Hand-over note after the visit, for the design office.

The customer hires out welding stations to steel fabricators. They want a six-axis arc welding robot arm that hangs from its own floor-standing column, so that the floor below stays free for a positioner. We would make 100 a year. Stations move every few months, and strangers program them, run them into their end stops and leave them dirty.

What they need:
- 6 kg on the tool flange, which follows ISO 9409-1-40-4-M6.
- At least 1,650 mm from the arm's vertical axis to the wrist centre.
- Workpieces up to 1.7 m high, with 2.0 m clear between that axis and the column or anything at its foot.
- Parked, the station passes under a crane hook at 3.9 m. Its foot takes at most 1.4 × 1.0 m. It weighs at most 1,900 kg.
- 150°/s on the three main axes.
- Repeatability within ±0.15 mm.
- Their controllers give 200 V three-phase and drive six servo axes of 4,050 W in all.
- Welding at 200 A without a break, with 1.2 mm wire and argon at 1 bar.
- Floors are concrete, 250 mm thick and seldom level.
- After a runaway into an end stop, a fitter puts it right with the arm still hanging.
- A damaged arm is exchanged within half a shift, and the taught programs still fit.

It works indoors at 5 to 40 °C, among spatter and grinding dust.

The making cost should stay under 38,000 euros, without controller and welding source.

We have machining, plate work, welding, painting and assembly in house. Foundries, forges, moulders, gear cutters, printers, extruders, platers and cable makers are all within a day's drive.

## Design

**What hangs on the nose**

I start with the arm stretched level, because that pose sizes the rest. Links of 660 and 1,050 mm, with the forearm set 130 across and the shoulder 150 out from the vertical axis, give 150 + 660 + √(1,050² + 130²) = 1,868 mm to the wrist centre. The brief asks for 1,650. The rest lets a seam be reached with the elbow still bent.

My mass estimates are 25 kg for the upper arm, 33 for elbow and wire feeder, 11 for the forearm, 3 for the wrist and 6 for the load. About the shoulder that is 9.81 × (25 × 0.33 + 33 × 0.66 + 11 × 1.2 + 3 × 1.7 + 6 × 1.85) ≈ 580 N m. A 5.1 N m motor through 141:1 gives 5.1 × 141 × 0.85 = 611 N m, and the reducer is rated at 784. That leaves 5% on estimated masses, too little to call enough. Ten kilos more at mid-arm would cost 32 N m and use up the margin. So the castings and tubes beyond the shoulder are aluminium, while turret, turntable and base, close to the vertical axis, can be iron.

The other axes:
- **Waist.** Gravity does not load it. With about 85 kg m² at full stretch, a peak of 1,400 N m gives 16 rad/s², so 150°/s takes at least 0.16 s, and the drive's own inertia adds to that. The reducer's bearings carry some 160 kg in tension and 700 N m of tilt at rest, more in motion, which its maker must confirm.
- **Elbow.** It needs about 175 N m. Motor and reducer give 245.
- **Roll, bend, twist.** Here the strain wave units set the limit, not the motors: 25, 15 and 11 N m. For 6 kg, 15 N m, less about 1 N m for the wrist itself, means a centre of mass within about 240 mm of the bend axis, and 11 N m means 187 mm from the twist axis.

The motors are 1,300, 1,600, 750, 200, 100 and 100 W, which uses the 4,050 W exactly.

**A column that leaves the floor free**

A gallows with a square corner is the obvious shape. Between the same end points its outer plate would run 1,100 up and 1,738 across, 2,838 mm in all. A slope does it in 2,057. I take the slope, because steel is money here. It comes down to the upright at 1,935 mm, above the tallest workpiece.

A bought 250 mm square tube with a 10 mm wall would be simpler. Taken as a 2.7 m cantilever under 4,000 N, which is the arm with a factor for its motion, it sags 1.4 mm. A welded box 450 wide and 400 deep in 12 mm plate has I ≈ 470 × 10⁶ mm⁴ and sags 0.27 mm. Stress is below 20 MPa in either case. Stiffness decides, since the tip must repeat while the arm throws itself about.

The plates are laser-cut S355. Tabs 80 mm long enter slots in the sides, so the box locates itself and needs little jigging for 100 a year. The nose pad is faced after welding, and so is the foot of the spacer below it, where the arm seats.

Column and arm, the arm again taken at 4,000 N, pull the foot over with up to about 25 kN m. With six pairs of M24 bonded anchors the outer ones see 25,000 × 0.54 / (4 × (0.54² + 0.324² + 0.108²)) ≈ 8 kN each. They go 170 mm into the floor. At 210 mm only 40 mm of concrete would be left below them, and makers ask for two drill diameters, 56 mm. Four M20 jack threads level the plate, and grout fills the gap.

**Castings, tubes and a slim wrist**

At this volume a die-casting tool would not earn its cost, so the housings are sand cast with 1.2° of draft and 3 mm of stock on machined faces. Base and turntable are ductile iron, because the waist's stop loads them. The turret is grey iron. Upper arm, elbow housing and wrist frame are A356. The upper arm is a closed shell with 9 mm walls round one core, which leaves through the shoulder opening and a 60 mm hole.

The forearm is turned from 6061 tube, 70 inside and 90 outside at mid-length. Nine kilos at 800 mm bend it about 0.1 mm. A second bearing, 73 mm from the roll reducer's own, shares its moment.

For the twist axis I could put the motor behind the flange. It is 96 mm long without its shaft and would roughly double the 100 mm from bend axis to flange, and with it the load's lever. Instead both wrist motors sit in the frame. One belt drives the bend unit. The other drives the twist through mitre gears on the bend axis, and no internal wire crosses the last two joints. The price is a mesh to set with shims.

**Current, wire and signals past the joints**

The waist must be hollow. Its motor stands beside the axis and drives a hollow 59:1 reducer through 25 and 59 teeth. Harness, welding leads and wire liner go down a 48 mm tube. The leads hang from a clip high in the nose, so 0.9 m lie on the axis: 170° / 0.9 m = 189° a metre. Clipped just above the arm they would twist far harder.

Shoulder and elbow could be hollow too, at the cost of two more gear pairs. The cost aim rules that out. Their motors sit in line with the reducers, and the harness loops outside in a 25 mm conduit that a fitter can see and change.

Four 16 mm² leads carry 225 A at 3.5 A/mm², and six of 10 mm² in the torch hose at 3.8. Feeder and wire assist are live, so both stand on acetal with bushed screws. The torch is held in laminate.

Motors, reducers, belts, bearings, seals, connectors, feeder, shock sensor and the torch's wearing parts are bought.

**What a hirer breaks**

Each main axis has a stop meant to give before the casting does. At the waist a pin meets the tongue of a steel plate. I estimate a runaway at 430 J. The tongue yields at about 1.2 kN m, so it bends some 20°. Two M12 screws release the plate from below. At shoulder and elbow the pin itself should bend, and pull out of its socket. No sum shows yet that the socket outlasts it, least of all in the elbow's aluminium. That must be worked out, and the sockets bushed in steel if they are too weak. Keys in notches and pins in holes then zero the axes again.

**Putting it up**

The column is lifted by two M20 points, levelled, anchored and grouted. Unanchored, it tips: about 12 of the 25 kN m are its own, so at some 1,550 kg its centre of mass lies 12,000 / (1,550 × 9.81) ≈ 0.8 m from the foot's middle, and the foot ends at 0.6 m. So a prop is bolted under the nose before the crane lets go, and stays until resin and grout are hard. When the station moves, the arm comes down first, and the prop goes back before the anchors are undone and stays until the crane holds the column. With the foot bearing only on its rear jacks, the prop takes 15.2 × (0.8 + 0.55) / (2.8 + 0.55) ≈ 6 kN. It is a bought adjustable steel prop, rated for at least 12 kN at 2.7 m. Its head is screwed to a 15 mm plate, which bolts to the arm's four M16 threads and has holes to clear the two pins. Prop and plate travel with the station. The arm is built on the bench, wrist first, and raised by brackets on four M12 threads in the turntable. A dowel and a diamond pin, 304 mm apart, place it before four M16 bolts hold it. Hand holes in nose and spacer let the leads be clipped and drawn down the waist. Feeder, hoses and torch follow.

**Against the note**

- Payload 6 kg: not shown until the first arm is weighed, because the shoulder has so little in hand. If it is too heavy, elbow and feeder must lose weight, since the supply allows no bigger motor. The load's centre must lie within the two distances above. The flange has the standard's four M6 on a 40 mm circle.
- Reach: met, 1,868 mm.
- Clear space: met. The foot plate's edge is nearest, 2,200 mm from the axis, and the slope starts at 1,935 mm.
- Height parked: met, about 3,460 mm at the silencer on the nose. A raised arm can go above the hook, and strangers write the programs, so the crane may cross only while the arm is parked and its drives are locked off.
- Foot: met, 1,200 × 900 mm. Uneven floor: jack threads and grout level the plate, but the anchors stand 76 mm high, and 76 − 40 − 4 − 21.5 leaves 10.5 mm for the gap. A worse floor needs longer anchors, so the hirer must say how far his floors fall. Floor thickness: met, because 250 − 170 leaves 80 mm of concrete below the anchors, against the 56 mm asked for, enough even where the slab was cast a little thin. Their maker must confirm that depth for 8 kN each.
- Mass: open. I estimate 1,700 to 1,800 kg, too near 1,900 for a guess, and prop and plate come on top. All parts must be added up, and any excess taken out of the column's plates.
- 150°/s: to be tested. The shoulder motor must turn at 3,525 rpm, above its rated point, so this is for short moves.
- Repeatability: to be tested.
- Supply: met, 200 V and 4,050 W.
- 200 A: not shown for the leads. At 225 A they lose 19 W a metre, and how hot the closed conduit gets must be measured at 40 °C. The bought coupling and feeder, and the torch's temperature, above all in the laminate round the neck, are to be tested.
- Wire and argon: the path is there; feeding and gas flow are to be tested.
- Runaway: on the three main axes the stops change with the arm hanging; how they give is to be tested. Roll, bend and twist have no stops, and neither the note nor the trade asks for any there. A runaway can still tear the torch hose or the wrist's harness, or drive the torch into the arm. Hose and harness change with the arm hanging; what the strain wave units bear is to be tested.
- Exchange: pins and notches serve the programs; how closely these still fit is to be tested. So is the half shift, because leads and liner must be drawn out of the waist.
- Spatter, dust and 5 to 40 °C: to be tested. The motors lie behind gasketed covers, but the harness's conduit and the hoses are exposed.
- Cost: not costed. Quotes and shop hours must be set against the 38,000 euros before release. The sloped column, self-locating plates, sand castings and in-line motors serve it.

Some weak spots stay open. The hose package turns on a radius of about 50 mm at the turret, where 80 is advised, and the liner's tightest bend is about 65. Near the ends of waist and shoulder travel the harness bends tighter than its makers advise. With the torch handle turned toward the forearm, bend must stay within 90°. With full roll, twist must stay within ±220°. The turret's outlet must be redrawn to give the package its 80 mm and the liner a wider bend, and the harness needs longer loops or less travel. Both wrist limits must go into the controllers, and the hirer has yet to say whether he can work with them. Hoses and harness remain wearing parts, and the hirer should stock them.

The model that follows leaves out the prop, which stands where the arm hangs.

design.py (build123d, millimetres) builds the pieces and their assembly, and ends with product, the parts list, where each made piece names the folder of its shop programs. Its other words: bodies: what moves as one, the first standing still; joins: how the copies of a body hold; joints: a tree, each at 0 in the pose drawn; couples: gears, screws, belts and cables; cables: drawn only; order: each copy with the way it comes from, and how far; show: about six seconds of the product at work; stands: false if it is held, hung or bolted down; mounted: what a wall, door or bench holds; carries: the load of its use; yearly: how many are made in a year; spec: the ratings, loads, sizes and flows of such a product; drives: what moves each axis; tools: tool points with their payload; harnesses: wires and cables with their ends, holds and runs, cut to length; tolerances: datums, sizes and fits that matter, by piece. Part 1 of 7:

FILE: design.py
"""Six-axis arc welding robot, 6 kg, hanging from a cranked steel column."""

import math
from bisect import bisect
from collections import namedtuple
from functools import cache
from itertools import accumulate

from build123d import *


# ---- Axes
MOUNT_Z = 2700  # mounting face above the foot
SHOULDER_OUT, SHOULDER_DROP = 150, 410
UPPER_ARM, ELBOW_OFFSET, FOREARM, FLANGE_OUT = 660, 130, 1050, 100
LEAN = 41  # the upper arm leans back by this; the forearm is level and the flange looks up

# ---- Shop standards
PITCH = {3: 0.5, 4: 0.7, 5: 0.8, 6: 1, 8: 1.25, 10: 1.5, 12: 1.75, 16: 2, 20: 2.5, 32: 1.5}
CLEAR = {3: 3.4, 4: 4.5, 5: 5.5, 6: 6.6, 8: 9, 10: 11, 12: 13.5, 16: 18, 20: 22}
CAP_HEAD = {3: (5.5, 2.5), 4: (7, 3), 5: (8.5, 4), 6: (10, 5), 8: (13, 6), 10: (16, 8), 12: (18, 10)}  # ISO 4762: across, key
BUTTON_HEAD = {3: (5.7, 1.65, 2), 4: (7.6, 2.2, 2.5), 5: (9.5, 2.75, 3), 6: (10.5, 3.3, 4), 8: (14, 4.4, 5)}  # ISO 7380: across, high, key
HEXAGON = {8: (13, 5.3), 12: (18, 10.8), 16: (24, 10), 20: (30, 18), 24: (36, 21.5)}  # flats, height of head or nut
FINE_PITCH = {16: 1.5, 20: 1, 24: 1.5, 50: 1.5}  # glands, and the torch's sleeve threads
RELIEF = {6: (4.4, 2), 10: (7.7, 3), 12: (9.4, 3), 20: (18.4, 2), 24: (21.7, 3)}  # DIN 76 thread reliefs: root, width
DRAFT, STOCK, LEAD_IN, SLIP = 1.2, 3, 0.5, 0.04  # SLIP comes off a spigot that slides into its bore
MILLED_SLIP, PRESS, BOND = 0.16, 0.01, 0.04  # the same for a milled bore; a ground bearing seat's interference (m5, for bearings ordered with extra play); a bonded seat's gap
CLIP_SCREWS, CLIP_H = [(0, -27), (0, 27)], 26  # a hose clip's foot, and its axis above that
HOLDER_L, HOLDER_WALL, HOLDER_BAND = 100, 4, 24  # the long holders of the welding package
TIGHT, GASKET_T = 0.08, 1  # a press fit in laminate; the covers' gaskets
# The axes are zeroed in the rest pose: a key drops into a notch on each side of joints 1, 2, 3 and 6, and a pin passes through joints 4 and 5
ZERO_W, ZERO_H, WRIST_ZERO_W, ROLL_ZERO_D, BEND_ZERO_D = 5, 8, 3, 4, 3
# Each stop of axes 2 and 3 is a tough pin in a socket, with a polyurethane buffer: a runaway bends the pin, which is then changed
STOP_H, STOP_SOCKET, STOP_PIN_D, ELBOW_PIN_D, SHOULDER_BUFFER_D, ELBOW_BUFFER_D, BUFFER_GRIP = 20, 30, 16, 12, 28, 20, 0.5

# ---- Column: corners of the side plates, x from the waist axis and z from the floor
COLUMN_W, PLATE_T, PLATE_INSET, PLATE_BEND = 450, 12, 12, 40  # plate thickness
TAB_L, TAB_END, TAB_PLAY = 80, 135, 0.3  # three tabs on each straight of a plate locate it in the sides for welding
FOOT_T, FOOT_L, FOOT_W, FOOT_X = 40, 1200, 900, 2800
BEAM_UNDER, BEAM_TOP, INNER_X = 3035, 3435, 2430
NOSE_LOW, NOSE_TOP, TOP_BEND, UNDER_BEND = (-240, BEAM_UNDER), (-55, BEAM_TOP), (1262, BEAM_TOP), (1000, BEAM_UNDER)
KNEE_OUT, KNEE_IN, HEEL, TOE = (3000, 2335), (INNER_X, 1935), (3250, FOOT_T), (INNER_X, FOOT_T)
ANCHORS = [(x, y) for x in (-540, -324, -108, 108, 324, 540) for y in (-390, 390)]
ANCHOR_HOLE, JACK_THREADS, GROUT_HOLE, GROUT_AT = 30, [(x, y) for x in (-550, 550) for y in (-280, 280)], 60, (-470, 0)  # the anchors' drill passes the plate
LIFT_PAD, LIFT_PAD_T, LIFTS_ALONG = 100, 20, (200, 1900)  # M20 for hoist rings, up the slope on both sides of the centre of mass
GUSSET_XS, GUSSET_W, GUSSET_H = (2584, 2800, 3016), 190, 380
DIAPHRAGM_HOLE, EARTH_AT = 220, (500, -150)
PAD_L, PAD_T, PAD_STOCK, STUD_SQUARE = 490, 28, 2, 380  # the pad is faced after welding
BEAM_GLANDS = {"power": (640, -45), "signal": (640, 45), "weld": (600, 0)}
POWER_CABLE_D, SIGNAL_CABLE_D, WRIST_BUNDLE_D, LINER_D = 20, 15, 8, 6
NOSE_HOLE = 180  # over the waist axis: the welding package rises through it and hangs down again, beside the wire's liner
HANGER_W, HANGER_CLIP_Z, HANGER_END, PACKAGE_D = 76, 3290, 20, 25  # the lug in the nose from which the package hangs
OUTLET_D, OUTLET_UP = 120, 250  # where the cables leave the back
HATCH, HATCH_HOLE, HATCH_T, HATCH_SCREWS = (560, 340), (440, 220), 3, (500, 290)  # service covers
# Hand holes in the far side of the nose and of the spacer reach the assist's fittings, the hanger and the mouth of the waist
HAND_COVER, HAND_HOLE, HAND_HOLE_R, HAND_SCREWS, NOSE_HAND_AT = (190, 210), (140, 160), 30, (164, 184), (15, 3240)
SPACER_SIDE, SPACER_WALL, SPACER_R, SPACER_T, SPACER_FOOT_T = 240, 10, 20, 25, 24.5
SPACER_TOP, SPACER_LOW, SPACER_HOLE, SPACER_GLAND_Z = 440, 360, 120, 2793
SPACER_H = BEAM_UNDER - PAD_T - MOUNT_Z - SPACER_T - SPACER_FOOT_T
SPACER_GUSSET, SPACER_GUSSET_Y = (60, 110), 90
NOSE_BOX, NOSE_BOX_WALL, NOSE_BOX_UP = (100, 120, 340), 5, 235  # high, wide, long; how far up the nose
NOSE_FLANGE, NOSE_FLANGE_SCREWS = (150, 200, 8), (110, 164)
ASSIST_AT, ASSIST_TUBE, ASSIST_TUBE_D, ASSIST_END = 250, 44, 16, 315  # along the housing; its guide tube under the housing
ASSIST_SHIM, ASSIST_SHIM_Y = (70, 270, 6), 202  # the assist is as live as the wire, and stands on acetal
ASSIST_SCREWS = [(x, ASSIST_AT + y) for x in (-26, 26) for y in (-75, 75)]
NOSE_BAR, NOSE_BAR_WALL, NOSE_BAR_Z, NOSE_BAR_TIP = 35, 3, 3122, -393
SILENCER_AT, NOSE_PLUG_AT, NOSE_PLUG_D, NOSE_SCREW_AT = 310, (5, 312), 12, (32, 270)
JUNCTION_BOX, JUNCTION_AT = (200, 165, 90), (2555, 902)
VALVE_BOX, VALVE_AT = (160, 170, 55), (2795, 635)
REGULATOR_AT = (3085, 660)
MANIFOLD, MANIFOLD_PORTS, MANIFOLD_SCREWS = (122, 35, 35), (-32, 0, 32), [(-40, 10), (40, 10)]
MANIFOLDS_AT = [(2890, 922), (3058, 922)]  # compressed air, shielding gas
GALLERY, MANIFOLD_BACK = 105, (16, -2)  # the port that leads into the column
HOOK_H, HOOK_OUT, HOOK_W, HOOK_T, HOOK_BEND, HOOK_AT = 142, 168, 150, 4, 5, (45, 861)
HOOK_PATH = [(HOOK_H, HOOK_OUT), (0, HOOK_OUT), (0, 0), (HOOK_H, 0)]
HOOK_SLOT, HOOK_FLOOR, HOOK_CORNER = (50, 128), 52, 4  # the slot in each cheek: from and to, off the column
HOOK_SCREWS = [(110, -50), (110, 50)]

# ---- Cycloidal reducers; lengths are depths behind the output face
Cycloid = namedtuple("Cycloid", "case_d pilot_d out_d flange seat end case_pcd case_m out_pcd out_m floor motor_face seal_in seal_out vent_r")
WAIST = Cycloid(200, 160, 150, 14, 36, 61, 180, 8, 118, 10, 86, 104, 55, 70, 66)
SHOULDER = Cycloid(200, 160, 150, 14, 36, 61, 180, 8, 118, 10, 72, 92, 35, 50, 38)
ELBOW = Cycloid(140, 112, 104, 12, 26, 48, 127, 6, 80, 8, 58, 74, 30, 40, 24)
# Grease goes in behind a reducer, through its gearing and bearings, and out at a port in its output face, which is on top in the rest pose
VENT_ANGLE, VENT_D, VENT_RING, VENT_SEAT, BASE_VENT_DEPTH = 135, 7, (9, 2), (13, 1.5), 91  # VENT_SEAT: of its O-ring, across and deep
SEAL_W, OUT_RECESS, MOTOR_RECESS, OUTPUT_Z = 7, 3, 4, 106  # OUTPUT_Z: shoulder and elbow outputs, from the arm's middle plane
MODULE, PINION_TEETH, WHEEL_TEETH, BACKLASH = 2, 25, 59, 0.16  # waist spur pair, its teeth induction hardened
GEAR_CENTRES = MODULE * (PINION_TEETH + WHEEL_TEETH) / 2
WHEEL_TOP, WHEEL_W, WHEEL_PCD, HOLLOW_OUT, HOLLOW_IN = 64, 18, 68, 78, 58
PINION_W, PINION_HUB, PINION_HUB_D = 20, 13, 36
TUBE_BORE, TUBE_FLANGE, TUBE_FLANGE_T, TUBE_PCD, TUBE_L = 48, 82, 4, 70, 102  # waist cable tube
TUBE_GROOVE = (52.7, -6, -8)  # for its O-ring: root, from, to
# A funnel at each mouth of the tube keeps the lines off the steel; the lower one turns with the turret, so they are not dragged round it
FUNNEL_BORE, FUNNEL_R, FUNNEL_H, FUNNEL_FLATS, FUNNEL_GRIP = 44, 7, 9, 62, 5
SEAL_LEAD = (3.7, 4)  # a shaft's end enters its lip seal this much thinner, over this length (DIN 3760)

# ---- Servo motors: catalogue flanges, with shafts ordered short, the roll motor's also thin to share a pulley
Servo = namedtuple("Servo", "side pilot_d pcd m shaft_d shaft flange stator brake encoder socket")
WAIST_MOTOR = Servo(100, 95, 115, 8, 19, 41, 10, 115, 38, 27, (18, 14, 8))
SHOULDER_MOTOR = Servo(100, 95, 115, 8, 19, 41, 10, 125, 38, 27, (18, 14, 8))
ELBOW_MOTOR = Servo(80, 70, 90, 5, 16, 34, 8, 92, 34, 24, (18, 14, 8))
ROLL_MOTOR = Servo(60, 50, 70, 4, 8, 22, 6, 60, 32, 20, (14, 11, 4))
WRIST_MOTOR = Servo(40, 30, 46, 3, 8, 25, 4, 52, 27, 17, (14, 11, 3))
KEYS = {19: (6, 2.8), 16: (5, 2.3)}  # DIN 6885: width, depth in the hub

# ---- Base; depths from the mounting face
BASE_SQUARE, BASE_FLANGE_T, BASE_BOLTS, BASE_D, BASE_H, BASE_WALL = 330, 25, 290, 286, 125, 12
BASE_FLOOR, WAIST_DEPTH, BASE_HOLE = 82, 100, 86
BOX_W, BOX_REAR, BOX_LIP = 216, 262, 22  # the connector box; its back slopes at 45 degrees
PANEL, PANEL_T, PANEL_SCREWS, PANEL_WINDOW = (130, 190), 6, (110, 170), (72, 136)
SOCKET_Y, SOCKET_SCREWS, SOCKET_CUTOUT, SOCKET_BACK = 45, (83, 32), (62, 35), 12  # heavy-duty housing, size 10B
LID, LID_T, LID_X, LID_SCREWS = (78, 214), 2, 221, [(x, y) for x in (-28, 8) for y in (-102, 102)]
BASE_TIE, BASE_EARTH = (88, -46, -42), (88, 55)
BRIDGE_W, BRIDGE_T, LID_WINDOW, BASE_PINS = 28, 10, (50, 188), [(0, -152), (0, 152)]  # a bridge lies under the edges of the lid and of the spacer's foot
# The waist's stop pin meets the tongue of a steel plate on the far side. A runaway (430 J) bends the tongue by 20 degrees, and the plate is changed from below
STOP_R, WAIST_PIN_D, WAIST_SOCKET = 120, 20, 40
STOP_ANGLES = (270, 205, 335, 154, 26)  # the first socket has the pin; more pins in the others narrow the range
STOP_PLATE_T, STOP_ARM_W, STOP_BACK_W, STOP_SCREW_AT, TONGUE_TIP, TONGUE_ROOT = 20, 28, 34, (50, 148), (12, 103), (26, 168)  # tongue: width, y
NICHE_W, NICHE_Y, NICHE_DEPTH, NICHE_WALL = 30, 105, 46, 10  # with the plate off, pins and their screws go in and out here
BASE_ZERO, TABLE_ZERO = 135, 138  # roots of the zero notches

# ---- Turntable and turret; from here on outlines are chains of circles (x, y, radius; hollow if negative), z toward the viewer
TABLE_D, TABLE_TOP, TABLE_PCD, TABLE_GRIP = 290, 28, 240, 36
TABLE_BOLT_ANGLES, TABLE_DOWELS = (38, 142, 167, 193, 218, 250, 290, 322), [(-120, 0), (0, -120)]
TURRET_DEPTH = WAIST_DEPTH + WAIST.motor_face
J2 = (-SHOULDER_OUT, TURRET_DEPTH - SHOULDER_DROP)
TURRET_OUTLINE = [(*J2, 112), (80, -276, -40), (195, -206, 30), (195, -64, 30), (175, -14, -20), (125, -33, 30), (-100, -33, 30), (-150, -72, -20)]
TURRET_ROOM = [(*J2, 103), (80, -276, -49), (195, -206, 21), (195, -64, 21), (175, -14, -29), (125, -45, 21), (-100, -45, 21), (-150, -72, -29)]
TURRET_NEAR, TURRET_FAR, TURRET_EDGE, TURRET_WALL, TURRET_FLANGE_T, BARREL_Z = 88, -95, 22, 8, 24, 100
CHEEK_Z, CHEEK_EDGE, CHEEK_ARC = 99, 4, (-98, -6, 218)  # the raised cheek that carries the shoulder's barrel; the arc is its rear edge
CHEEK_TOP = [(125, -38), (42, -38), (-130, -92)]
HOLLOW, HOLLOW_Z = [(-62, -58, 10), (20, -37, 4), (20, -33, 4), (-62, -39, 10)], 72  # between the cheek and the flange
SCALLOP = (56, 160, -36, 30, 14)  # the hollow runs on up through the flange's rim: x from, x to, y from, y to, radius
TYPE_PLATE, TYPE_PLATE_T, TYPE_PLATE_AT = (94, 66), 1, (143, -162)
TOOLING_HOLES = (74, 46)  # under the type plate; they hold the casting on the mill
TURRET_WINDOWS = [(-32, 135, -51, 51), (62, 106, -62, -22)]  # for the waist motor and its socket: x from, x to, z from, z to
TABLE_LIFT_ANGLES, TABLE_LIFT_ZS = (126, 234), (-42, -64)  # two M12 on each side take the fork brackets by which the arm is raised
TURRET_COVER_SCREWS = [(-252, -206), (-205, -292), (-110, -300), (40, -238), (206, -222), (206, -48), (50, -13), (-60, -13), (-200, -117)]
TURRET_DOME, TURRET_DOME_H, TURRET_COVER_H = [(*J2, 84), (-50, -150, 52)], 94, 36
COVER_T, COVER_WALL, COVER_INSET = 6, 5, 2.6
SPOT_D, COVER_GRIP = 11, 5  # the spot faces under the covers' screws, and the metal that they leave
TURRET_GLAND, SHOULDER_STOP, STOP_BOSS_D, TURRET_ZERO = (-98, -48), (-127, -73), 44, 103
TURRET_TIE = (-48, -185, -90)  # x, y, angle: the harness hangs in a hook ahead of this tie, and the hook gives as the waist winds it
LINER_AT, LINER_SLOPE, LINER_Z = (236, -181), 42, -36  # the liner passes under the waist motor at a radius of 150 and leaves the back here
TRAY, TRAY_T, TRAY_AT, TRAY_SCREWS = (100, 120), 2, (160, -130, -56), [(41, -35), (41, 35)]
BOARD, BOARD_T, BOARD_X, BOARD_SCREWS, STANDOFF_H = (76, 110), 1.6, -9, (66, 100), 10
CELL_HOLDER_HOLES = [(34, 23.2), (22, -23.2)]
COUPLING_Y, COUPLING_TILT, COUPLING_HOLE, CLIP_BRACKET_Y, TURRET_HOSE_Z = -190, -45, 32, -80, 36
# A bracket leans the turret's hose holder outward, so that the loop over the shoulder passes under the base's plugs
CLIP_BRACKET_T, CLIP_BRACKET_R, BRACKET_CLIP_AT, BRACKET_CLIP_ANGLE = 5, 13, (57, 41), 63

# ---- Upper arm: x from the shoulder, y toward the bow, z from its inner face; rows of (x, y0, y1, z0, z1, fullness)
ARM_ROWS = [(0, -113, 115, 3, 112, 3.2), (100, -68, 140, 3, 112, 2.6), (200, -29, 157, 3, 112, 2.2), (300, -11, 167, 3, 112, 2.1),
            (400, -6, 165, 3, 110, 2.1), (500, -19, 147, 3, 102, 2.3), (580, -52, 123, 3, 88, 2.8), (UPPER_ARM, -83, 87, 3, 74, 3.2)]
ARM_PARTING, ARM_BACK_FULLNESS, ARM_WALL, ARM_WEB, ARM_ROOM_END = 36, 5, 9, 21, 495
ARM_SCOOP = [(UPPER_ARM, 0, 62), (548, 46, 22)]
CAP_SEAT, CAP_D, CAP_BORE, CAP_PCD = 100, 172, 142, 156
CORE_HOLE, CORE_HOLE_D, CORE_PLUG_D = (420, 80), 60, 60.2
SLEEVES, SLEEVE_PAD_Z, SLEEVE_L, SLEEVE_SCREWS = [(196, 74, 9), (434, 80, -9)], 114, 140, [(0, -30), (0, 30)]  # x, y, angle
CONDUIT_D, HOSE_D, CONDUIT_H, HOSE_H, SLEEVE_WALL = 25, 40, 18, 55, 6
HOSE_GLAND_M, HOSE_GLAND_L = 50, 20
SLEEVE_BAND, SLEEVE_LUGS, SLEEVE_CAP_T, SLEEVE_CAP_SCREWS = 30, (38, 80), 8, [(x, y) for x in (-12, 12) for y in (-32, 32)]
SLEEVE_GRIP, LIMITER_D, SLEEVE_RIB = 29, 8.5, 0.5
SHOULDER_LUGS, ELBOW_LUGS, HUB_ZEROS = (-27.8, 73.2), (118.4, 194.1), (95, 69)  # angles of the flat faces that meet the stops

# ---- Elbow housing, about the elbow axis
ELBOW_OUTLINE = [(0, 0, 88), (-177, 0, 30), (-179, -172, 28), (-30, -170, 30), (58, -119, 30)]
ELBOW_ROOM = [(0, 0, 79), (-167, 4, 20), (-167, -171, 20), (-48, -171, 20), (59, -109, 20)]
ELBOW_NEAR, ELBOW_FAR, ELBOW_EDGE, ELBOW_WALL, ELBOW_FRONT, ELBOW_BARREL_D, ROLL_BARREL_D = 62, -70, 24, 8, -212, 166, 134
ELBOW_COVER_SCREWS = [(56, 55), (-60, 62), (-194, 5), (-194, -90), (-184, -186), (-40, -189), (76, -110)]
ELBOW_DOME, ELBOW_DOME_H = [(0, 0, 70), (-130, -26, 50), (-130, -128, 50), (-10, -106, 50)], 60
TORCH_CLIP_AT, TORCH_CLIP_ANGLE, CLIP_BOSS = (-120, -38), -54, 12
ELBOW_GLAND, ELBOW_STOP, ELBOW_PAD_Z, ELBOW_ZERO = (-168, -42), (-134, -32), 66, 78
ELBOW_TIES, ELBOW_TIE_Z = [(-95, -176, 90), (-110, 28, -90)], 7  # x, y, angle
FEEDER_SLOPE, FEEDER_FACE, FEEDER_SCREWS = 30, (-20, -196), [(x, y) for x in (25, 65) for y in (-15, 40)]
# The feeder's shelf carries on up the heel's slope, and its end is bent upright for the hose holder; x runs up the slope and y toward the far side
SHELF_L, SHELF_T, SHELF_BEND, POST_L, POST_CLIP_AT = 325, 6, 8, 88, 48
SHELF_ROOT, SHELF_SPAN, SHELF_CRANK = (-35, 62), (44, 140), (95, 170, 220)  # its width on the heel and under the feeder, and where it steps across
FEEDER_X, FEEDER_FEET, INSULATOR_L, INSULATOR_T = 240, [(x, y) for x in (-52, 6) for y in (-38, 38)], 130, 6
INSULATED_HOLE, BUSH_REACH = 9, 5.5  # a bush passes the live foot and reaches this far into the acetal under it, for 6 of creepage
FEED_MOTOR_D, FEED_MOTOR_H, FEED_GEAR_X, FEED_ROLL_D, FEED_ROLLS = 56, 36, 40, 30, (42, 29)  # the gear motor lies on the shelf
WIRE_AT, WIRE_TILT = (222, 154, -40), 12  # the rolls hang beside the shelf and under it, and the wire's line is this much flatter than the slope

# ---- Roll unit and forearm; z from the elbow housing's front face toward the wrist
ROLL_FLANGE_D, ROLL_FLANGE_T, ROLL_PILOT_D, ROLL_PCD = 132, 16, 102, 123
ROLL_NOSE_D, ROLL_NOSE_L, ROLL_ZERO_Z = 112, 70, 45  # the nose carries the forearm's second bearing, 73 from the reducer's own
ROLL_FLOOR, ROLL_BACK, ROLL_CASE_D, ROLL_CASE_PILOT, ROLL_CASE_PCD = -36, -44, 70, 50, 62
ROLL_OUT_D, ROLL_OUT_BACK, ROLL_OUT_FACE, ROLL_OUT_PILOT, ROLL_OUT_PCD, ROLL_SHAFT_D = 90, -12, 4, 72, 80, 30
ROLL_BEARING, ROLL_PULLEY_Z, ROLL_MOTOR_Z, ROLL_CENTRES = (90, 106, 8), -59, -72, 56
ROLL_PAD, ROLL_PAD_Z, ROLL_BRACKET_T, ROLL_BRACKET_SCREWS = (-136, -78, -70, -20, 10), 38, 4, [(-114, -32), (-90, -32)]
ROOT_X, SPIGOT_D, SPIGOT_L, SPIGOT_SCREW_X = 310, 78, 40, 330  # wrist frame's root, from the wrist centre
TUBE_END = FOREARM + ELBOW_FRONT - ROOT_X
FOREARM_BORE, FOREARM_SKIN = 70, [(108, ROLL_NOSE_L + 2), (108, ROLL_NOSE_L + 8), (92, 175), (90, 300), (92, 420), (98, 500), (98, TUBE_END)]  # diameter, z

# ---- Wrist, about the wrist centre
FRAME_OUTLINE = [(62, 0, 54), (245, 0, 51)]
Nose = namedtuple("Nose", "r high")  # a cheek reaches on from the oval to the bend's axis, where a low nose of its cover shuts in the pulley
NEAR_NOSE, FAR_NOSE = Nose(26, 24.5), Nose(37, 29)
FRAME_HALF, FORK_HALF, FORK_DEPTH, FRAME_WINDOW = 46, 35.5, 108, (122, 276, 33)  # window: from, to, half height
WRIST_COVER_H, WRIST_COVER_WALL, WRIST_COVER_OVAL = 30, 4, [(x, y, r - 12) for x, y, r in FRAME_OUTLINE]
WRIST_COVER_SCREWS = [(43, -40), (43, 40), (96, -44), (96, 44), (284, 0)]
BEND_CENTRES, TWIST_CENTRES = 150, 217.5  # belts of 390 and 525
MOTOR_PLATE, MOTOR_PLATE_T, MOTOR_PLATE_SCREWS = (46, 88), 4, (26, 77)
BELT_PITCH, BELT_W, BELT_BACK, PULLEY_TEETH, ROLL_TEETH, PULLEY_W, PULLEY_Z = 3, 6, 1.2, 30, 45, 8, 57  # HTD 3M
GROOVE_W, GROOVE_DEPTH, PITCH_LINE = 1.9, 1.25, 0.38
FlatUnit = namedtuple("FlatUnit", "nose out_pcd out_count")  # strain wave units, size 17
BEND_UNIT, TWIST_UNIT = FlatUnit(22, 26, 6), FlatUnit(16, 16, 6)
UNIT_D, UNIT_FLANGE, UNIT_NOSE_D, UNIT_OUT_D, UNIT_PCD = 62, 10, 49, 38, 56
BODY_D, BODY_BOTTOM, BODY_TOP, BODY_FLAT, BODY_FLAT_TOP, BODY_SEAT, BODY_ROOM, BODY_WALL_Y = 68, -34, 92, 26, 28, 58, 35, 17
SIDE_BEARING, SHAFT_BEARING, SHAFT_BEARING_Z = (25, 37, 7), (8, 16, 5), (20, 46)  # 6805 and 688
Carrier = namedtuple("Carrier", "pilot_d flange_d")
BEND_CARRIER, TWIST_CARRIER, CARRIER_PCD = Carrier(34, 58), Carrier(30, 46), 38
TRUNNION_SCREWS, TRUNNION_RIM, TRUNNION_EAR = [(21, -11), (21, 11)], 19.5, 4.5  # its flange is milled to fit under the cover's nose
MITRE_TEETH, MITRE_SCREW_Z, SHAFT_D, SHAFT_FLAT = 20, 15, 8, 3.5  # module 1
SHIM_T = 0.5  # each mitre gear seats on its bearing; a shim under its carrier, picked from 0.3 to 0.7, sets the mesh
TRUNNION_D, SIDE_FLOAT, BEND_ZERO = SIDE_BEARING[0] - 0.02, 1, (19, -20)  # the trunnion slides in the side bearing, with this room behind it
# The bend's input shaft runs in a 688 beside its pulley and a 686 in the wrist body, with the wave generator between them
BEND_BEARING_Z, BEND_PULLEY_Z, UNIT_BACK_BORE, UNIT_BORE = 55, 62, 37, 10
# A flat unit is open at the back: its wave generator is bonded on the shaft, with its boss on a collar or a bearing's inner ring
WAVE_D, WAVE_BACK, WAVE_FRONT, THRUST_BOSS_D = 36, -8, -2.5, 10.4
PILOT_BEARING, PILOT_Z, PILOT_PRESS, PILOT_PLAY, PILOT_FLOAT = (6, 13, 5), 18.5, 0.008, 0.02, 0.5
TOOL_D, TOOL_PCD, TOOL_RECESS, TOOL_RECESS_DEPTH, TOOL_PIN = 50, 40, 25, 10, 6  # ISO 9409-1-40-4-M6; 6 of the recess are free above the screws
FLANGE_DOWEL = (0, 15)  # into the reducer's output

# ---- Torch; z from the wrist centre
SENSOR_TOP, SENSOR_SCREWS, TORCH_X = 176, [(-10, 0), (10, 0)], -160
TORCH_TURN = 42  # the torch stands this far round to the far side, so that its handle and hose pass beside the wrist's cover over the whole bend
TORCH_ARM = [(24, SENSOR_TOP), (24, 200), (-24, 200), (-74, 186), (-100, 266), (-130, 266), (-130, 252), (-98, 186), (-70, 160), (-28, SENSOR_TOP)]
TORCH_ARM_W, CLAMP_Z, CLAMP_H, CLAMP_D, CLAMP_BORE, CLAMP_SCREWS = 20, 266, 40, 50, 36, [(36, 0), (48, 0)]
SENSOR_DOWELS, CLAMP_DOWELS, TORCH_KEY, TORCH_KEY_D = [(0, -6), (0, 6)], [(42, -6), (42, 6)], (22.5, 0), 3  # a changed torch keeps its tool point
CLAMP_EAR, CLAMP_SLIT, PINCH_Y, CLAMP_STEP, CLAMP_FOOT_H = (22, 38), 2.5, 30, 28, 15
CLAMP_CHAMFER, SLEEVE_GROOVE = 2.5, (48, 247, 252)  # the groove round the insulator: root, from, to
HANDLE_Z, SLEEVE_Z, TORCH_TOP, TORCH_BODY_D, TORCH_HOSE_D = 146, 196, 312, 25, 25  # the handle ends high enough for its hose to pass over the forearm
GUARD_D, GUARD_IN, GUARD_OUT, TORCH_COLLAR_D, TORCH_COLLAR_L = 30, 10, 12, 29, 3
CREEPAGE = 10  # the insulator stands this far out of its clamp
# Hose and neck plug into the body, each sealed by an O-ring and drawn onto its face by a union nut M24 x 1.5; the hose's nut is the handle
UNION_M, UNION_FLANGE_D, UNION_RING, UNION_SEAT, HANDLE_THREAD, NECK_THREAD = 24, 22, 1.5, (2.4, 2), 16, 12  # UNION_SEAT: of a ring, wider and deep
NIPPLE_SPIGOT, NIPPLE_FLANGE_T, NIPPLE_D, NIPPLE_L, HANDLE_BORE, HANDLE_GAP = 12, 5, 17, 30, 17.5, 0.5
NECK_COLLAR_L, NUT_D, NUT_FLATS, NUT_LIP, NECK_KEY_Z, NECK_KEY_R = 6, 31, 27, 3, 293, 13.9  # one pin keys neck, body and insulator
NECK_D, NECK_WALL, NECK_IN, NECK_RISE, NECK_R, NECK_ANGLE, NECK_END, JACKET_D = 16, 3.75, 30, 62, 60, 45, 36, 20
RING_LEAD, RING_LEAD_ANGLE, NECK_RING_DEPTH = (2, 1), 20, 3  # lead-ins for the neck's O-ring: on the neck's end, and at the mouth of its seat
NOZZLE_D, NOZZLE_L, DIFFUSER_L, TIP_L = 24, 56, 32, 25
BUSH_BORE, BUSH_D, BUSH_L, BUSH_FLANGE, SEAT_THREAD = 13, 16, 16, 2, 10  # the nozzle's insulating bush and brass seat
DIFFUSER_D, DIFFUSER_FLATS, TIP_D, TIP_FLATS, FLATS_FROM = 12, 10, 8, 7, 8  # spanner sizes


# ======== Patterns and features


def polar(r, angle):
    return (r * math.cos(math.radians(angle)), r * math.sin(math.radians(angle)))


def ring(d, count, start=0, centre=(0, 0)):
    return [(centre[0] + x, centre[1] + y) for x, y in (polar(d / 2, start + 360 * k / count) for k in range(count))]


def corners(w, h):
    return [(x * w / 2, y * h / 2) for x in (-1, 1) for y in (-1, 1)]


def case_holes(unit, centre=(0, 0)):
    return ring(unit.case_pcd, 12, 15, centre)


def out_holes(unit, centre=(0, 0)):
    return ring(unit.out_pcd, 8, 22.5, centre)


def motor_holes(motor, centre=(0, 0)):
    return ring(motor.pcd, 4, 45, centre)


def vent_holes(unit, centre=(0, 0)):
    return ring(2 * unit.vent_r, 1, VENT_ANGLE, centre)


TABLE_BOLTS = [polar(TABLE_PCD / 2, a) for a in TABLE_BOLT_ANGLES]
CENTRE = [(0, 0)]
FLIP = Rot(180, 0, 0)
ALONG_X, ALONG_Y = Rot(0, 90, 0), Rot(-90, 0, 0)


def rod(d, z0, z1, points=CENTRE, at=Location(), mode=Mode.ADD):
    """Cylinders from z0 to z1 in the frame at."""
    with Locations(*[at * Pos(x, y, (z0 + z1) / 2) for x, y in points]):
        Cylinder(d / 2, abs(z1 - z0), mode=mode)


def drill(d, z0, z1, points=CENTRE, at=Location()):
    rod(d, z0, z1, points, at, Mode.SUBTRACT)


def tap(m, z0, z1, points=CENTRE, at=Location()):
    """Blind threads from the face at z0 to z1, drilled two and a half pitches further."""
    drill(m, z0, z1, points, at)
    drill(m - PITCH[m], z1, z1 + math.copysign(2.5 * PITCH[m], z1 - z0), points, at)


def slab(w, h, z0, z1, r=0, points=CENTRE, at=Location(), mode=Mode.ADD):
    """Blocks from z0 to z1, with upright corners of radius r."""
    with BuildSketch(Plane(at * Pos(0, 0, min(z0, z1)))) as section:
        with Locations(*points):
            RectangleRounded(w, h, r) if r else Rectangle(w, h)
    extrude(section.sketch, abs(z1 - z0), mode=mode)


def prism(points, z0, z1, r=0, at=Location(), mode=Mode.ADD):
    plane = Plane(at * Pos(0, 0, z0))
    with BuildSketch(plane) as section:
        Polygon(*points, align=None)
        if r:
            fillet(section.vertices(), r)
    extrude(section.sketch, z1 - z0, dir=plane.z_dir, mode=mode)


def broken(profile, size):
    """A lathe profile (radius, z) with a chamfer on each square outside corner."""
    turn = sum(a[0] * b[1] - b[0] * a[1] for a, b in zip(profile, profile[1:] + profile[:1]))
    out = []
    for a, b, c in zip(profile[-1:] + profile[:-1], profile, profile[1:] + profile[:1]):
        u, v = Vector(b) - Vector(a), Vector(c) - Vector(b)
        if size and b[0] > 0 and u.cross(v).Z * turn > 0 and abs(u.dot(v)) < 1e-6 and min(u.length, v.length) > 2.4 * size:
            out += [tuple(Vector(b) + w.normalized() * size)[:2] for w in (-u, v)]
        else:
            out.append(b)
    return out


def turn(profile, edge=0, at=Location(), mode=Mode.ADD):
    """Revolves a profile of (diameter, z)."""
    with BuildSketch(Plane(at * Rot(90, 0, 0))) as half:
        Polygon(*broken([(d / 2, z) for d, z in profile], edge), align=None)
    revolve(half.sketch, Axis.Z.located(at), mode=mode)


def bore(d, z0, z1, centre=(0, 0), at=Location()):
    """A seat from the face at z0 to z1, with its lead-in."""
    lead = z0 + math.copysign(LEAD_IN, z1 - z0)
    turn([(0, z0), (d + 2 * LEAD_IN, z0), (d, lead), (d, z1), (0, z1)], at=at * Pos(*centre), mode=Mode.SUBTRACT)


def threaded_end(m, length):
    """Part of a lathe profile: a thread from its tip at -length to its relief under the shoulder at 0."""
    root, width = RELIEF[m]
    return [(m, -length), (m, -width), (root, -width), (root, 0)]


def tangent(a, b):
    """Ends of the straight from circle a to circle b, and its outward normal."""
    angle = math.atan2(b[1] - a[1], b[0] - a[0]) - math.acos((a[2] - b[2]) / math.dist(a[:2], b[:2]))
    normal = Vector(math.cos(angle), math.sin(angle))
    return Vector(a[:2]) + normal * a[2], Vector(b[:2]) + normal * b[2], normal


def outline(circles, inset=0):
    """The face inside a band drawn anticlockwise round a chain of circles."""
    circles = [(x, y, r - inset) for x, y, r in circles]
    if len(circles) == 1:
        return Face(Wire.make_circle(circles[0][2], Plane(circles[0][:2])))
    straights = [tangent(a, b) for a, b in zip(circles, circles[1:] + circles[:1])]
    edges = []
    for (p, q, _), (following, _, _) in zip(straights, straights[1:] + straights[:1]):
        edges += [Edge.make_line(p, q), Edge.make_tangent_arc(q, q - p, following)]
    return Face(Wire(edges))


def oblong(x0, x1, y0, y1, r):
    return [(x0 + r, y0 + r, r), (x1 - r, y0 + r, r), (x1 - r, y1 - r, r), (x0 + r, y1 - r, r)]


def tub(circles, z0, z1, edge=0, inset=0, slope=DRAFT):
    """A cast form: the outline at z0, narrowing by its draft to z1, where its edge is rounded."""
    way = math.copysign(1, z1 - z0)
    with BuildPart() as form:
        extrude(Pos(0, 0, z0) * outline(circles, inset), abs(z1 - z0), dir=(0, 0, way))
        draft([f for f in form.faces() if abs(f.normal_at().Z) < 0.5], Plane((0, 0, z0), z_dir=(0, 0, way)), slope)
        if edge:
            fillet(form.faces().sort_by(Axis((0, 0, 0), (0, 0, way)))[-1].edges(), edge)
    return form.part


def post(circles, top, root):
    """A cast boss that has its outline at the top and widens to its root."""
    return tub(circles, root, top, inset=-abs(root - top) * math.tan(math.radians(DRAFT)))


def beside(path, distance):
    """The polyline that runs at a distance to the left of another."""
    ways = [(Vector(b) - Vector(a)).normalized() for a, b in zip(path, path[1:])]
    lefts = [Vector(-w.Y, w.X) for w in ways]
    return [tuple(Vector(p) + (m + n) * (distance / (1 + m.dot(n))))[:2] for p, m, n in zip(path, lefts[:1] + lefts, lefts + lefts[-1:])]


def fold(path, t, r, y0, y1):
    """Bent sheet from y0 to y1: one face follows the path (x, z), the metal lies to its left; r is the inside radius."""
    other = beside(path, t)
    with BuildSketch(Plane.XZ.offset(-y1)) as section:
        Polygon(*path, *other[::-1], align=None)
        for k in range(1, len(path) - 1):
            left = (Vector(path[k]) - Vector(path[k - 1])).cross(Vector(path[k + 1]) - Vector(path[k])).Z > 0
            for point, radius in ((path[k], r + t * left), (other[k], r + t * (not left))):
                fillet(section.vertices().sort_by_distance((*point, 0))[0], radius)
    extrude(section.sketch, y1 - y0, dir=(0, -1, 0))


def leg(path, k, along=0):
    """The frame on leg k of a path (x, z): x along it, z to its left."""
    (x0, z0), (x1, z1) = path[k], path[k + 1]
    return Pos(x0, 0, z0) * Rot(0, -math.degrees(math.atan2(z1 - z0, x1 - x0)), 0) * Pos(along, 0, 0)


def slots(length, w, z0, z1, points, angle=0, at=Location()):
    with BuildSketch(Plane(at * Pos(0, 0, z0))) as section:
        with Locations(*points):
            SlotOverall(length, w, rotation=angle)
    extrude(section.sketch, z1 - z0, mode=Mode.SUBTRACT)


NOTCH_L = 15


def zero_notch(at, root, z0, z1, w=ZERO_W):
    """Open toward the frame's +x."""
    slots(NOTCH_L, w, z0, z1, [(root + NOTCH_L / 2, 0)], at=at)


def stop_socket(d, top, points, depth=STOP_SOCKET):
    drill(d, top, top - depth, points)
    tap(6, top - depth, top - depth - 12, points)


def gasket(rim, room, pads, m):
    """A band between two faces, with a pad for each screw: a chain of circles, the first of them round the screw."""
    with BuildPart() as part:
        extrude(rim, GASKET_T, dir=(0, 0, 1))
        with BuildPart(mode=Mode.SUBTRACT):
            extrude(room, GASKET_T, dir=(0, 0, 1))
            extrude([outline(pad) for pad in pads], GASKET_T, dir=(0, 0, 1), mode=Mode.SUBTRACT)
        drill(CLEAR[m], 0, GASKET_T, [pad[0][:2] for pad in pads])
    return part.part


def spur_outline(teeth):
    """Involute teeth, 20 degrees, one of them on +x."""
    pitch_r = MODULE * teeth / 2
    base, root, tip = pitch_r * math.cos(math.radians(20)), pitch_r - 1.25 * MODULE, pitch_r + MODULE + 0.2

    def half(r):
        roll = math.acos(min(base / r, 1))
        return math.degrees((math.pi * MODULE / 2 - BACKLASH) / (2 * pitch_r) + math.tan(math.radians(20)) - math.radians(20) - math.tan(roll) + roll)

    start = max(base, root)
    radii = [start + (tip - start) * k / 4 for k in range(5)]
    edges = []
    for k in range(teeth):
        middle = 360 * k / teeth
        rise, fall = ([polar(r, middle + side * half(r)) for r in radii] for side in (-1, 1))
        feet = [polar(root, middle + a) for a in (-half(root), half(root), 360 / teeth - half(root))]
        edges += [Edge.make_spline([Vector(p) for p in flank]) for flank in (rise, fall)]
        edges += [Edge.make_line(rise[-1], fall[-1]), Edge.make_line(feet[1], feet[2])]
        if root < base:
            edges += [Edge.make_line(feet[0], rise[0]), Edge.make_line(fall[0], feet[1])]
    return Face(Wire(edges))


def keyway(shaft_d, z0, z1):
    w, depth = KEYS[shaft_d]
    slab(shaft_d / 2 + depth, w, z0, z1, points=[((shaft_d / 2 + depth) / 2, 0)], mode=Mode.SUBTRACT)


# ======== The upper arm's flowing body


def arm_section(x, y0, y1, z0, z1, fullness):
    """The outline across the arm: crowned above the parting, nearly flat below it, with draft both ways."""
    y, half, edges = (y0 + y1) / 2, (y1 - y0) / 2, []
    for high, power in ((z1 - ARM_PARTING, fullness), (z0 - ARM_PARTING, ARM_BACK_FULLNESS)):
        lean = min(0.06 * abs(high), 0.6 * half)
        turns = [k * math.pi / 400 for k in range(401)]
        rise = [abs(math.sin(t)) ** (2 / power) if 0 < k < 400 else 0 for k, t in enumerate(turns)]
        fine = [Vector(x, y + (half - lean * r) * math.copysign(abs(math.cos(t)) ** (2 / power), math.cos(t)), ARM_PARTING + high * r) for t, r in zip(turns, rise)]
        run = [0, *accumulate((b - a).length for a, b in zip(fine, fine[1:]))]
        spots = [(bisect(run, s) - 1, s) for s in (run[-1] * k / 12 for k in range(1, 12))]
        points = [fine[0], *(fine[i] + (fine[i + 1] - fine[i]) * ((s - run[i]) / (run[i + 1] - run[i])) for i, s in spots), fine[-1]]
        ways = [Vector(0, -lean, way * high).normalized() * (run[-1] / 12) for way in (1, -1)]
        edges.append(Edge.make_spline(points, ways, parameters=list(range(13)), scale=False))
    return Wire(edges)


def round_end(row, depth):
    """Rows that close the arm beyond a row, like a round cushion."""
    x, y0, y1, z0, z1, fullness = row
    y, out = (y0 + y1) / 2, []
    for f in (0.97, 0.9, 0.8, 0.7, 0.6, 0.5, 0.4, 0.3, 0.2, 0.12):
        along = math.sqrt(1 - f * f)
        low, high = ((1 - along**n) ** (1 / n) for n in (ARM_BACK_FULLNESS - 1, fullness))
        middle = y * (1 - along)
        out.append((x + depth * along, middle + (y0 - y) * f, middle + (y1 - y) * f, ARM_PARTING + (z0 - ARM_PARTING) * low, ARM_PARTING + (z1 - ARM_PARTING) * high, fullness))
    return out


def even(rows, count):
    """Rows at even steps, on curves that pass through the given ones and never overshoot them."""
    steps = [math.hypot(b[0] - a[0], max(abs(v - u) for u, v in zip(a[1:5], b[1:5]))) for a, b in zip(rows, rows[1:])]
    rates = [[(v - u) / h for u, v in zip(a, b)] for a, b, h in zip(rows, rows[1:], steps)]
    slopes = [rates[0], *([2 * p * q / (p + q) if p * q > 0 else 0 for p, q in zip(a, b)] for a, b in zip(rates, rates[1:])), rates[-1]]
    out = []
    for i in range(count):
        s, k = i * sum(steps) / (count - 1), 0
        while k < len(steps) - 1 and s > steps[k]:
            s, k = s - steps[k], k + 1
        t, h = s / steps[k], steps[k]
        out.append([(1 + 2 * t) * (1 - t) ** 2 * a + t * (1 - t) ** 2 * h * p + t * t * (3 - 2 * t) * b + t * t * (t - 1) * h * q
                    for a, b, p, q in zip(rows[k], rows[k + 1], slopes[k], slopes[k + 1])])
    return out


def arm_loft(rows, count):
    return Solid.make_loft([arm_section(*row) for row in even(rows, count)])


# ======== Where the links stand

SIDE = Rot(90, 0, 0)
BASE = Pos(0, 0, MOUNT_Z)
SLOPE_RUN = (BASE_H - BOX_LIP) / 2
BASE_SLOPE = Pos(BOX_REAR - SLOPE_RUN, 0, -BOX_LIP - SLOPE_RUN) * Rot(0, 135, 0)
WAIST_DRIVE = BASE * Pos(0, 0, -WAIST_DEPTH)
TURRET = BASE * Pos(0, 0, -TURRET_DEPTH) * SIDE
TURRET_BACK = Pos(TURRET_OUTLINE[2][0] + TURRET_OUTLINE[2][2], 0, 0) * Rot(0, 90 - DRAFT, 0) * Pos(-TURRET_HOSE_Z, 0, 0) * Rot(0, 0, 90)
COUPLING_SEAT, BRACKET_SEAT = TURRET_BACK * Pos(COUPLING_Y, 0) * Rot(0, 0, COUPLING_TILT), TURRET_BACK * Pos(CLIP_BRACKET_Y, 0)
LINER_BOSS = Pos(*LINER_AT) * Rot(0, 0, LINER_SLOPE)
LINER_PORT = LINER_BOSS * Rot(0, 90 + DRAFT, 0) * Pos(-LINER_Z, 0, 0)
SHOULDER_DRIVE = TURRET * Pos(*J2, OUTPUT_Z)
ARM = TURRET * Pos(*J2, OUTPUT_Z - OUT_RECESS) * Rot(0, 0, LEAN - 90)
ELBOW_FRAME = TURRET * Pos(*J2) * Pos(*polar(UPPER_ARM, LEAN - 90))
ELBOW_DRIVE = ELBOW_FRAME * Pos(0, 0, OUTPUT_Z)
ROOF_START, ROOF_END, ROOF_NORMAL = tangent(*ELBOW_OUTLINE[:2])
ELBOW_ROOF = Plane(ROOF_END, x_dir=ROOF_START - ROOF_END, z_dir=ROOF_NORMAL).location * Rot(-DRAFT, 0, 0) * Pos(35, 35, 0)
ELBOW_HEEL = Pos(*FEEDER_FACE) * Rot(0, 0, FEEDER_SLOPE) * Rot(-90, 0, 0)  # z points into the housing
ROLL_AXIS = Pos(ELBOW_FRONT, -ELBOW_OFFSET) * Rot(0, -90, 0)
ROLL = ELBOW_FRAME * ROLL_AXIS
WRIST = ELBOW_FRAME * Pos(-FOREARM, -ELBOW_OFFSET)
WRIST_FAR = WRIST * FLIP
HAND = Pos(WRIST.position)
SENSOR_HEAD = Rot(0, 0, -TORCH_TURN)
TORCH_SEAT = HAND * SENSOR_HEAD
TORCH = TORCH_SEAT * Pos(TORCH_X, 0, 0)


def neck_at(angle):
    return Pos(NECK_R, 0, TORCH_TOP + NECK_RISE) * Rot(0, angle, 0) * Pos(-NECK_R, 0)


NECK_TIP = neck_at(NECK_ANGLE) * Pos(0, 0, NECK_END)
MOTOR_AT = {
    "Waist": WAIST_DRIVE * Pos(GEAR_CENTRES, 0, -WAIST.motor_face) * Rot(0, 0, 90),
    "Shoulder": SHOULDER_DRIVE * Pos(0, 0, -SHOULDER.motor_face),
    "Elbow": ELBOW_DRIVE * Pos(0, 0, -ELBOW.motor_face) * Rot(0, 0, 180),
    "Roll": ROLL * Pos(0, ROLL_CENTRES, ROLL_MOTOR_Z) * Rot(0, 0, 180),
    "Bend": WRIST_FAR * Pos(BEND_CENTRES, 0, FRAME_HALF),
    "Twist": WRIST * Pos(TWIST_CENTRES, 0, FRAME_HALF),
}

# The plates between the column's sides: their outer faces, with the metal to the left
OUTER_SKIN = beside([HEEL, KNEE_OUT, TOP_BEND, NOSE_TOP, NOSE_LOW, UNDER_BEND, KNEE_IN, TOE], PLATE_INSET)
INNER_SKIN = beside(OUTER_SKIN, PLATE_T)


def skin_path(first, last):
    """The outer face of the plate between two corners; neighbours meet at their inner edges, which leaves a vee for the weld."""
    return beside(INNER_SKIN[first:last + 1], -PLATE_T)


BACK_FOOT, FRONT_KNEE = 2.7, 9.6  # the back plate is this much shorter at the foot, the front plate at the hollow knee
BACK_PATH, TOP_PATH, NOSE_PATH, UNDER_PATH, FRONT_PATH = (skin_path(a, b) for a, b in ((0, 1), (1, 3), (3, 4), (4, 6), (6, 7)))
TOP_HATCHES = [leg(TOP_PATH, 0, 700) * FLIP, leg(TOP_PATH, 1, 360) * FLIP]
LIFTS = [leg(TOP_PATH, 0, along) for along in LIFTS_ALONG]
BACK_HATCH = Pos(1200, 0, 0) * FLIP
NOSE_FACE = leg(NOSE_PATH[::-1], 0, NOSE_BOX_UP - 38)
NEAR_SIDE = Pos(0, -COLUMN_W / 2, 0) * SIDE
FAR_SIDE = NEAR_SIDE * Pos(0, 0, PLATE_T - COLUMN_W)
SPACER = BASE * Pos(0, 0, SPACER_FOOT_T)

NOSE_HAND = Pos(NOSE_HAND_AT[0], COLUMN_W / 2, NOSE_HAND_AT[1]) * ALONG_Y
SPACER_HAND = Pos(0, SPACER_SIDE / 2, SPACER_H / 2) * ALONG_Y
HANGER = Pos(0, -CLIP_H, HANGER_CLIP_Z) * ALONG_Y * Rot(0, 0, 90)  # x points down
HOOK = Pos(INNER_X + PLATE_INSET, *HOOK_AT) * Rot(0, -90, 0)
DIAPHRAGMS = {"nose": (4, 400, 2), "beam": (4, 1120, 2), "slope": (5, 800, 1), "knee": (5, 1720, 1), "upright": (6, 120, 0)}  # stands on this leg, so far along, under that leg


def diaphragm_place(name):
    on_leg, along, _ = DIAPHRAGMS[name]
    return leg(INNER_SKIN, on_leg, along)


# ======== Column


def tab_places(*paths):
    return [leg(path, k, along) for path in paths for k, length in enumerate(map(math.dist, path, path[1:])) for along in (TAB_END, length / 2, length - TAB_END)]


def tabs(path, frame=Location()):
    for at in tab_places(path):
        slab(TAB_L, COLUMN_W, 0, PLATE_T, at=frame.inverse() * at)


def tab_slots(*paths):
    for at in tab_places(*paths):
        slab(TAB_L + 2 * TAB_PLAY, 2 * COLUMN_W, -TAB_PLAY, PLATE_T + TAB_PLAY, at=NEAR_SIDE.inverse() * at, mode=Mode.SUBTRACT)


@cache
def make_jib_side():
    with BuildPart() as part:
        prism([NOSE_LOW, UNDER_BEND, KNEE_IN, KNEE_OUT, TOP_BEND, NOSE_TOP], -PLATE_T, 0)
        tab_slots(TOP_PATH, UNDER_PATH)
    return part.part


def hand_hole(at):
    slab(*HAND_HOLE, -PLATE_T, 0, HAND_HOLE_R, at=at, mode=Mode.SUBTRACT)
    drill(8, -PLATE_T, 0, corners(*HAND_SCREWS), at)


def make_far_jib_side():
    with BuildPart() as part:
        add(make_jib_side())
        hand_hole(FAR_SIDE.inverse() * NOSE_HAND)
    return part.part


def make_hose_hanger():
    length = BEAM_TOP - PLATE_INSET - PLATE_T - HANGER_CLIP_Z + HANGER_END
    with BuildPart() as part:
        slab(length, HANGER_W, -PLATE_T, 0, points=[(HANGER_END - length / 2, 0)])
        fillet(part.edges().filter_by(Axis.Z).group_by(Axis.X)[-1], 10)
        drill(5, -PLATE_T, 0, CLIP_SCREWS)
    return part.part


def box_screws(size):
    return corners(size[0] - 26, size[1] - 26)


REGULATOR_SCREWS = [(-45, 0), (45, 0)]
WALL_FITTINGS = [(JUNCTION_AT, box_screws(JUNCTION_BOX)), (VALVE_AT, box_screws(VALVE_BOX)), (REGULATOR_AT, REGULATOR_SCREWS)]


def upright_side(fittings, ports):
    with BuildPart() as part:
        prism([TOE, HEEL, KNEE_OUT, KNEE_IN], -PLATE_T, 0)
        tab_slots(BACK_PATH, FRONT_PATH)
        for centre, points in fittings:
            drill(6, -PLATE_T, 0, points, Pos(*centre))
        for centre in ports:
            drill(22, -PLATE_T, 0, [MANIFOLD_BACK], Pos(*centre))
    return part.part


def make_near_upright_side():
    return upright_side(WALL_FITTINGS + [(centre, MANIFOLD_SCREWS) for centre in MANIFOLDS_AT], MANIFOLDS_AT)


def make_far_upright_side():
    return upright_side([], [])


WEB_W = COLUMN_W - 2 * PLATE_T


def hatch_opening(at):
    slab(*HATCH_HOLE, -PLATE_T, 0, 60, at=at, mode=Mode.SUBTRACT)
    drill(8, -PLATE_T, 0, corners(*HATCH_SCREWS), at)


def flat_web(path, start=0):
    length = math.dist(*path)
    slab(length - start, WEB_W, 0, PLATE_T, points=[((length + start) / 2, 0)])


def make_top_plate():
    with BuildPart() as part:
        fold(TOP_PATH, PLATE_T, PLATE_BEND, -WEB_W / 2, WEB_W / 2)
        tabs(TOP_PATH)
        for place in TOP_HATCHES:
            hatch_opening(place)
        for place in LIFTS:
            drill(CLEAR[20], 0, PLATE_T, at=place)
    return part.part


@cache
def make_lifting_pad():
    with BuildPart() as part:
        slab(LIFT_PAD, LIFT_PAD, 0, LIFT_PAD_T, 10)
        drill(20, 0, LIFT_PAD_T)
    return part.part


def make_under_plate():
    with BuildPart() as part:
        fold(UNDER_PATH, PLATE_T, PLATE_BEND, -WEB_W / 2, WEB_W / 2)
        tabs(UNDER_PATH)
        drill(32, BEAM_UNDER, BEAM_UNDER + 40, [BEAM_GLANDS["power"], BEAM_GLANDS["signal"]])
        drill(HOSE_GLAND_M + 0.5, BEAM_UNDER, BEAM_UNDER + 40, [BEAM_GLANDS["weld"]])
        drill(NOSE_HOLE, BEAM_UNDER, BEAM_UNDER + 40)
    return part.part


def make_back_plate():
    with BuildPart() as part:
        flat_web(BACK_PATH, BACK_FOOT)
        tabs(BACK_PATH, leg(BACK_PATH, 0))
        hatch_opening(BACK_HATCH)
        drill(OUTLET_D, 0, PLATE_T, [(OUTLET_UP, 0)])
    return part.part


def make_front_plate():
    with BuildPart() as part:
        flat_web(FRONT_PATH, FRONT_KNEE)
        tabs(FRONT_PATH, leg(FRONT_PATH, 0))
        drill(6, -PLATE_T, 0, HOOK_SCREWS, leg(FRONT_PATH, 0).inverse() * HOOK)
    return part.part


GUIDE_HOLE = (-NOSE_BOX[0] / 2 - ASSIST_TUBE, 0)  # the wire's guide tube passes in a grommet


def make_nose_plate():
    face = leg(NOSE_PATH, 0).inverse() * NOSE_FACE
    with BuildPart() as part:
        flat_web(NOSE_PATH)
        drill(8, -PLATE_T, 0, corners(*NOSE_FLANGE_SCREWS), face)
        drill(ASSIST_TUBE_D + 10, -PLATE_T, 0, [GUIDE_HOLE], face)
    return part.part


def diaphragm_height(name):
    """It stands square on one plate and reaches the one opposite."""
    opposite = leg(INNER_SKIN, DIAPHRAGMS[name][2]).inverse() * diaphragm_place(name)
    return math.floor(10 * min((opposite * Pos(x, 0, 0)).position.Z for x in (0, PLATE_T)) / -Plane(opposite).z_dir.Z + 0.01) / 10


def diaphragm(name):
    height = diaphragm_height(name)
    with BuildPart() as part:
        slab(height, WEB_W, 0, PLATE_T, points=[(-height / 2, 0)])
        chamfer(part.edges().filter_by(Axis.Z), 25)
        drill(DIAPHRAGM_HOLE, 0, PLATE_T, [(-height / 2, 0)])
    return part.part


@cache
def make_beam_diaphragm():
    return diaphragm("beam")


def make_slope_diaphragm():
    return diaphragm("slope")


def make_knee_diaphragm():
    return diaphragm("knee")


def make_upright_diaphragm():
    return diaphragm("upright")


def make_foot_plate():
    with BuildPart() as part:
        slab(FOOT_L, FOOT_W, 0, FOOT_T, 40)
        drill(ANCHOR_HOLE, 0, FOOT_T, ANCHORS)
        drill(20, 0, FOOT_T, JACK_THREADS)
        drill(GROUT_HOLE, 0, FOOT_T, [GROUT_AT])
        tap(6, FOOT_T, FOOT_T - 10, [EARTH_AT])
    return part.part


def gusset(w, h):
    with BuildPart() as part:
        prism([(0, 14), (14, 0), (w, 0), (w, 14), (14, h), (0, h)], -PLATE_T / 2, PLATE_T / 2)
    return part.part


@cache
def make_foot_gusset():
    return gusset(GUSSET_W, GUSSET_H)


@cache
def make_spacer_gusset():
    return gusset(*SPACER_GUSSET)
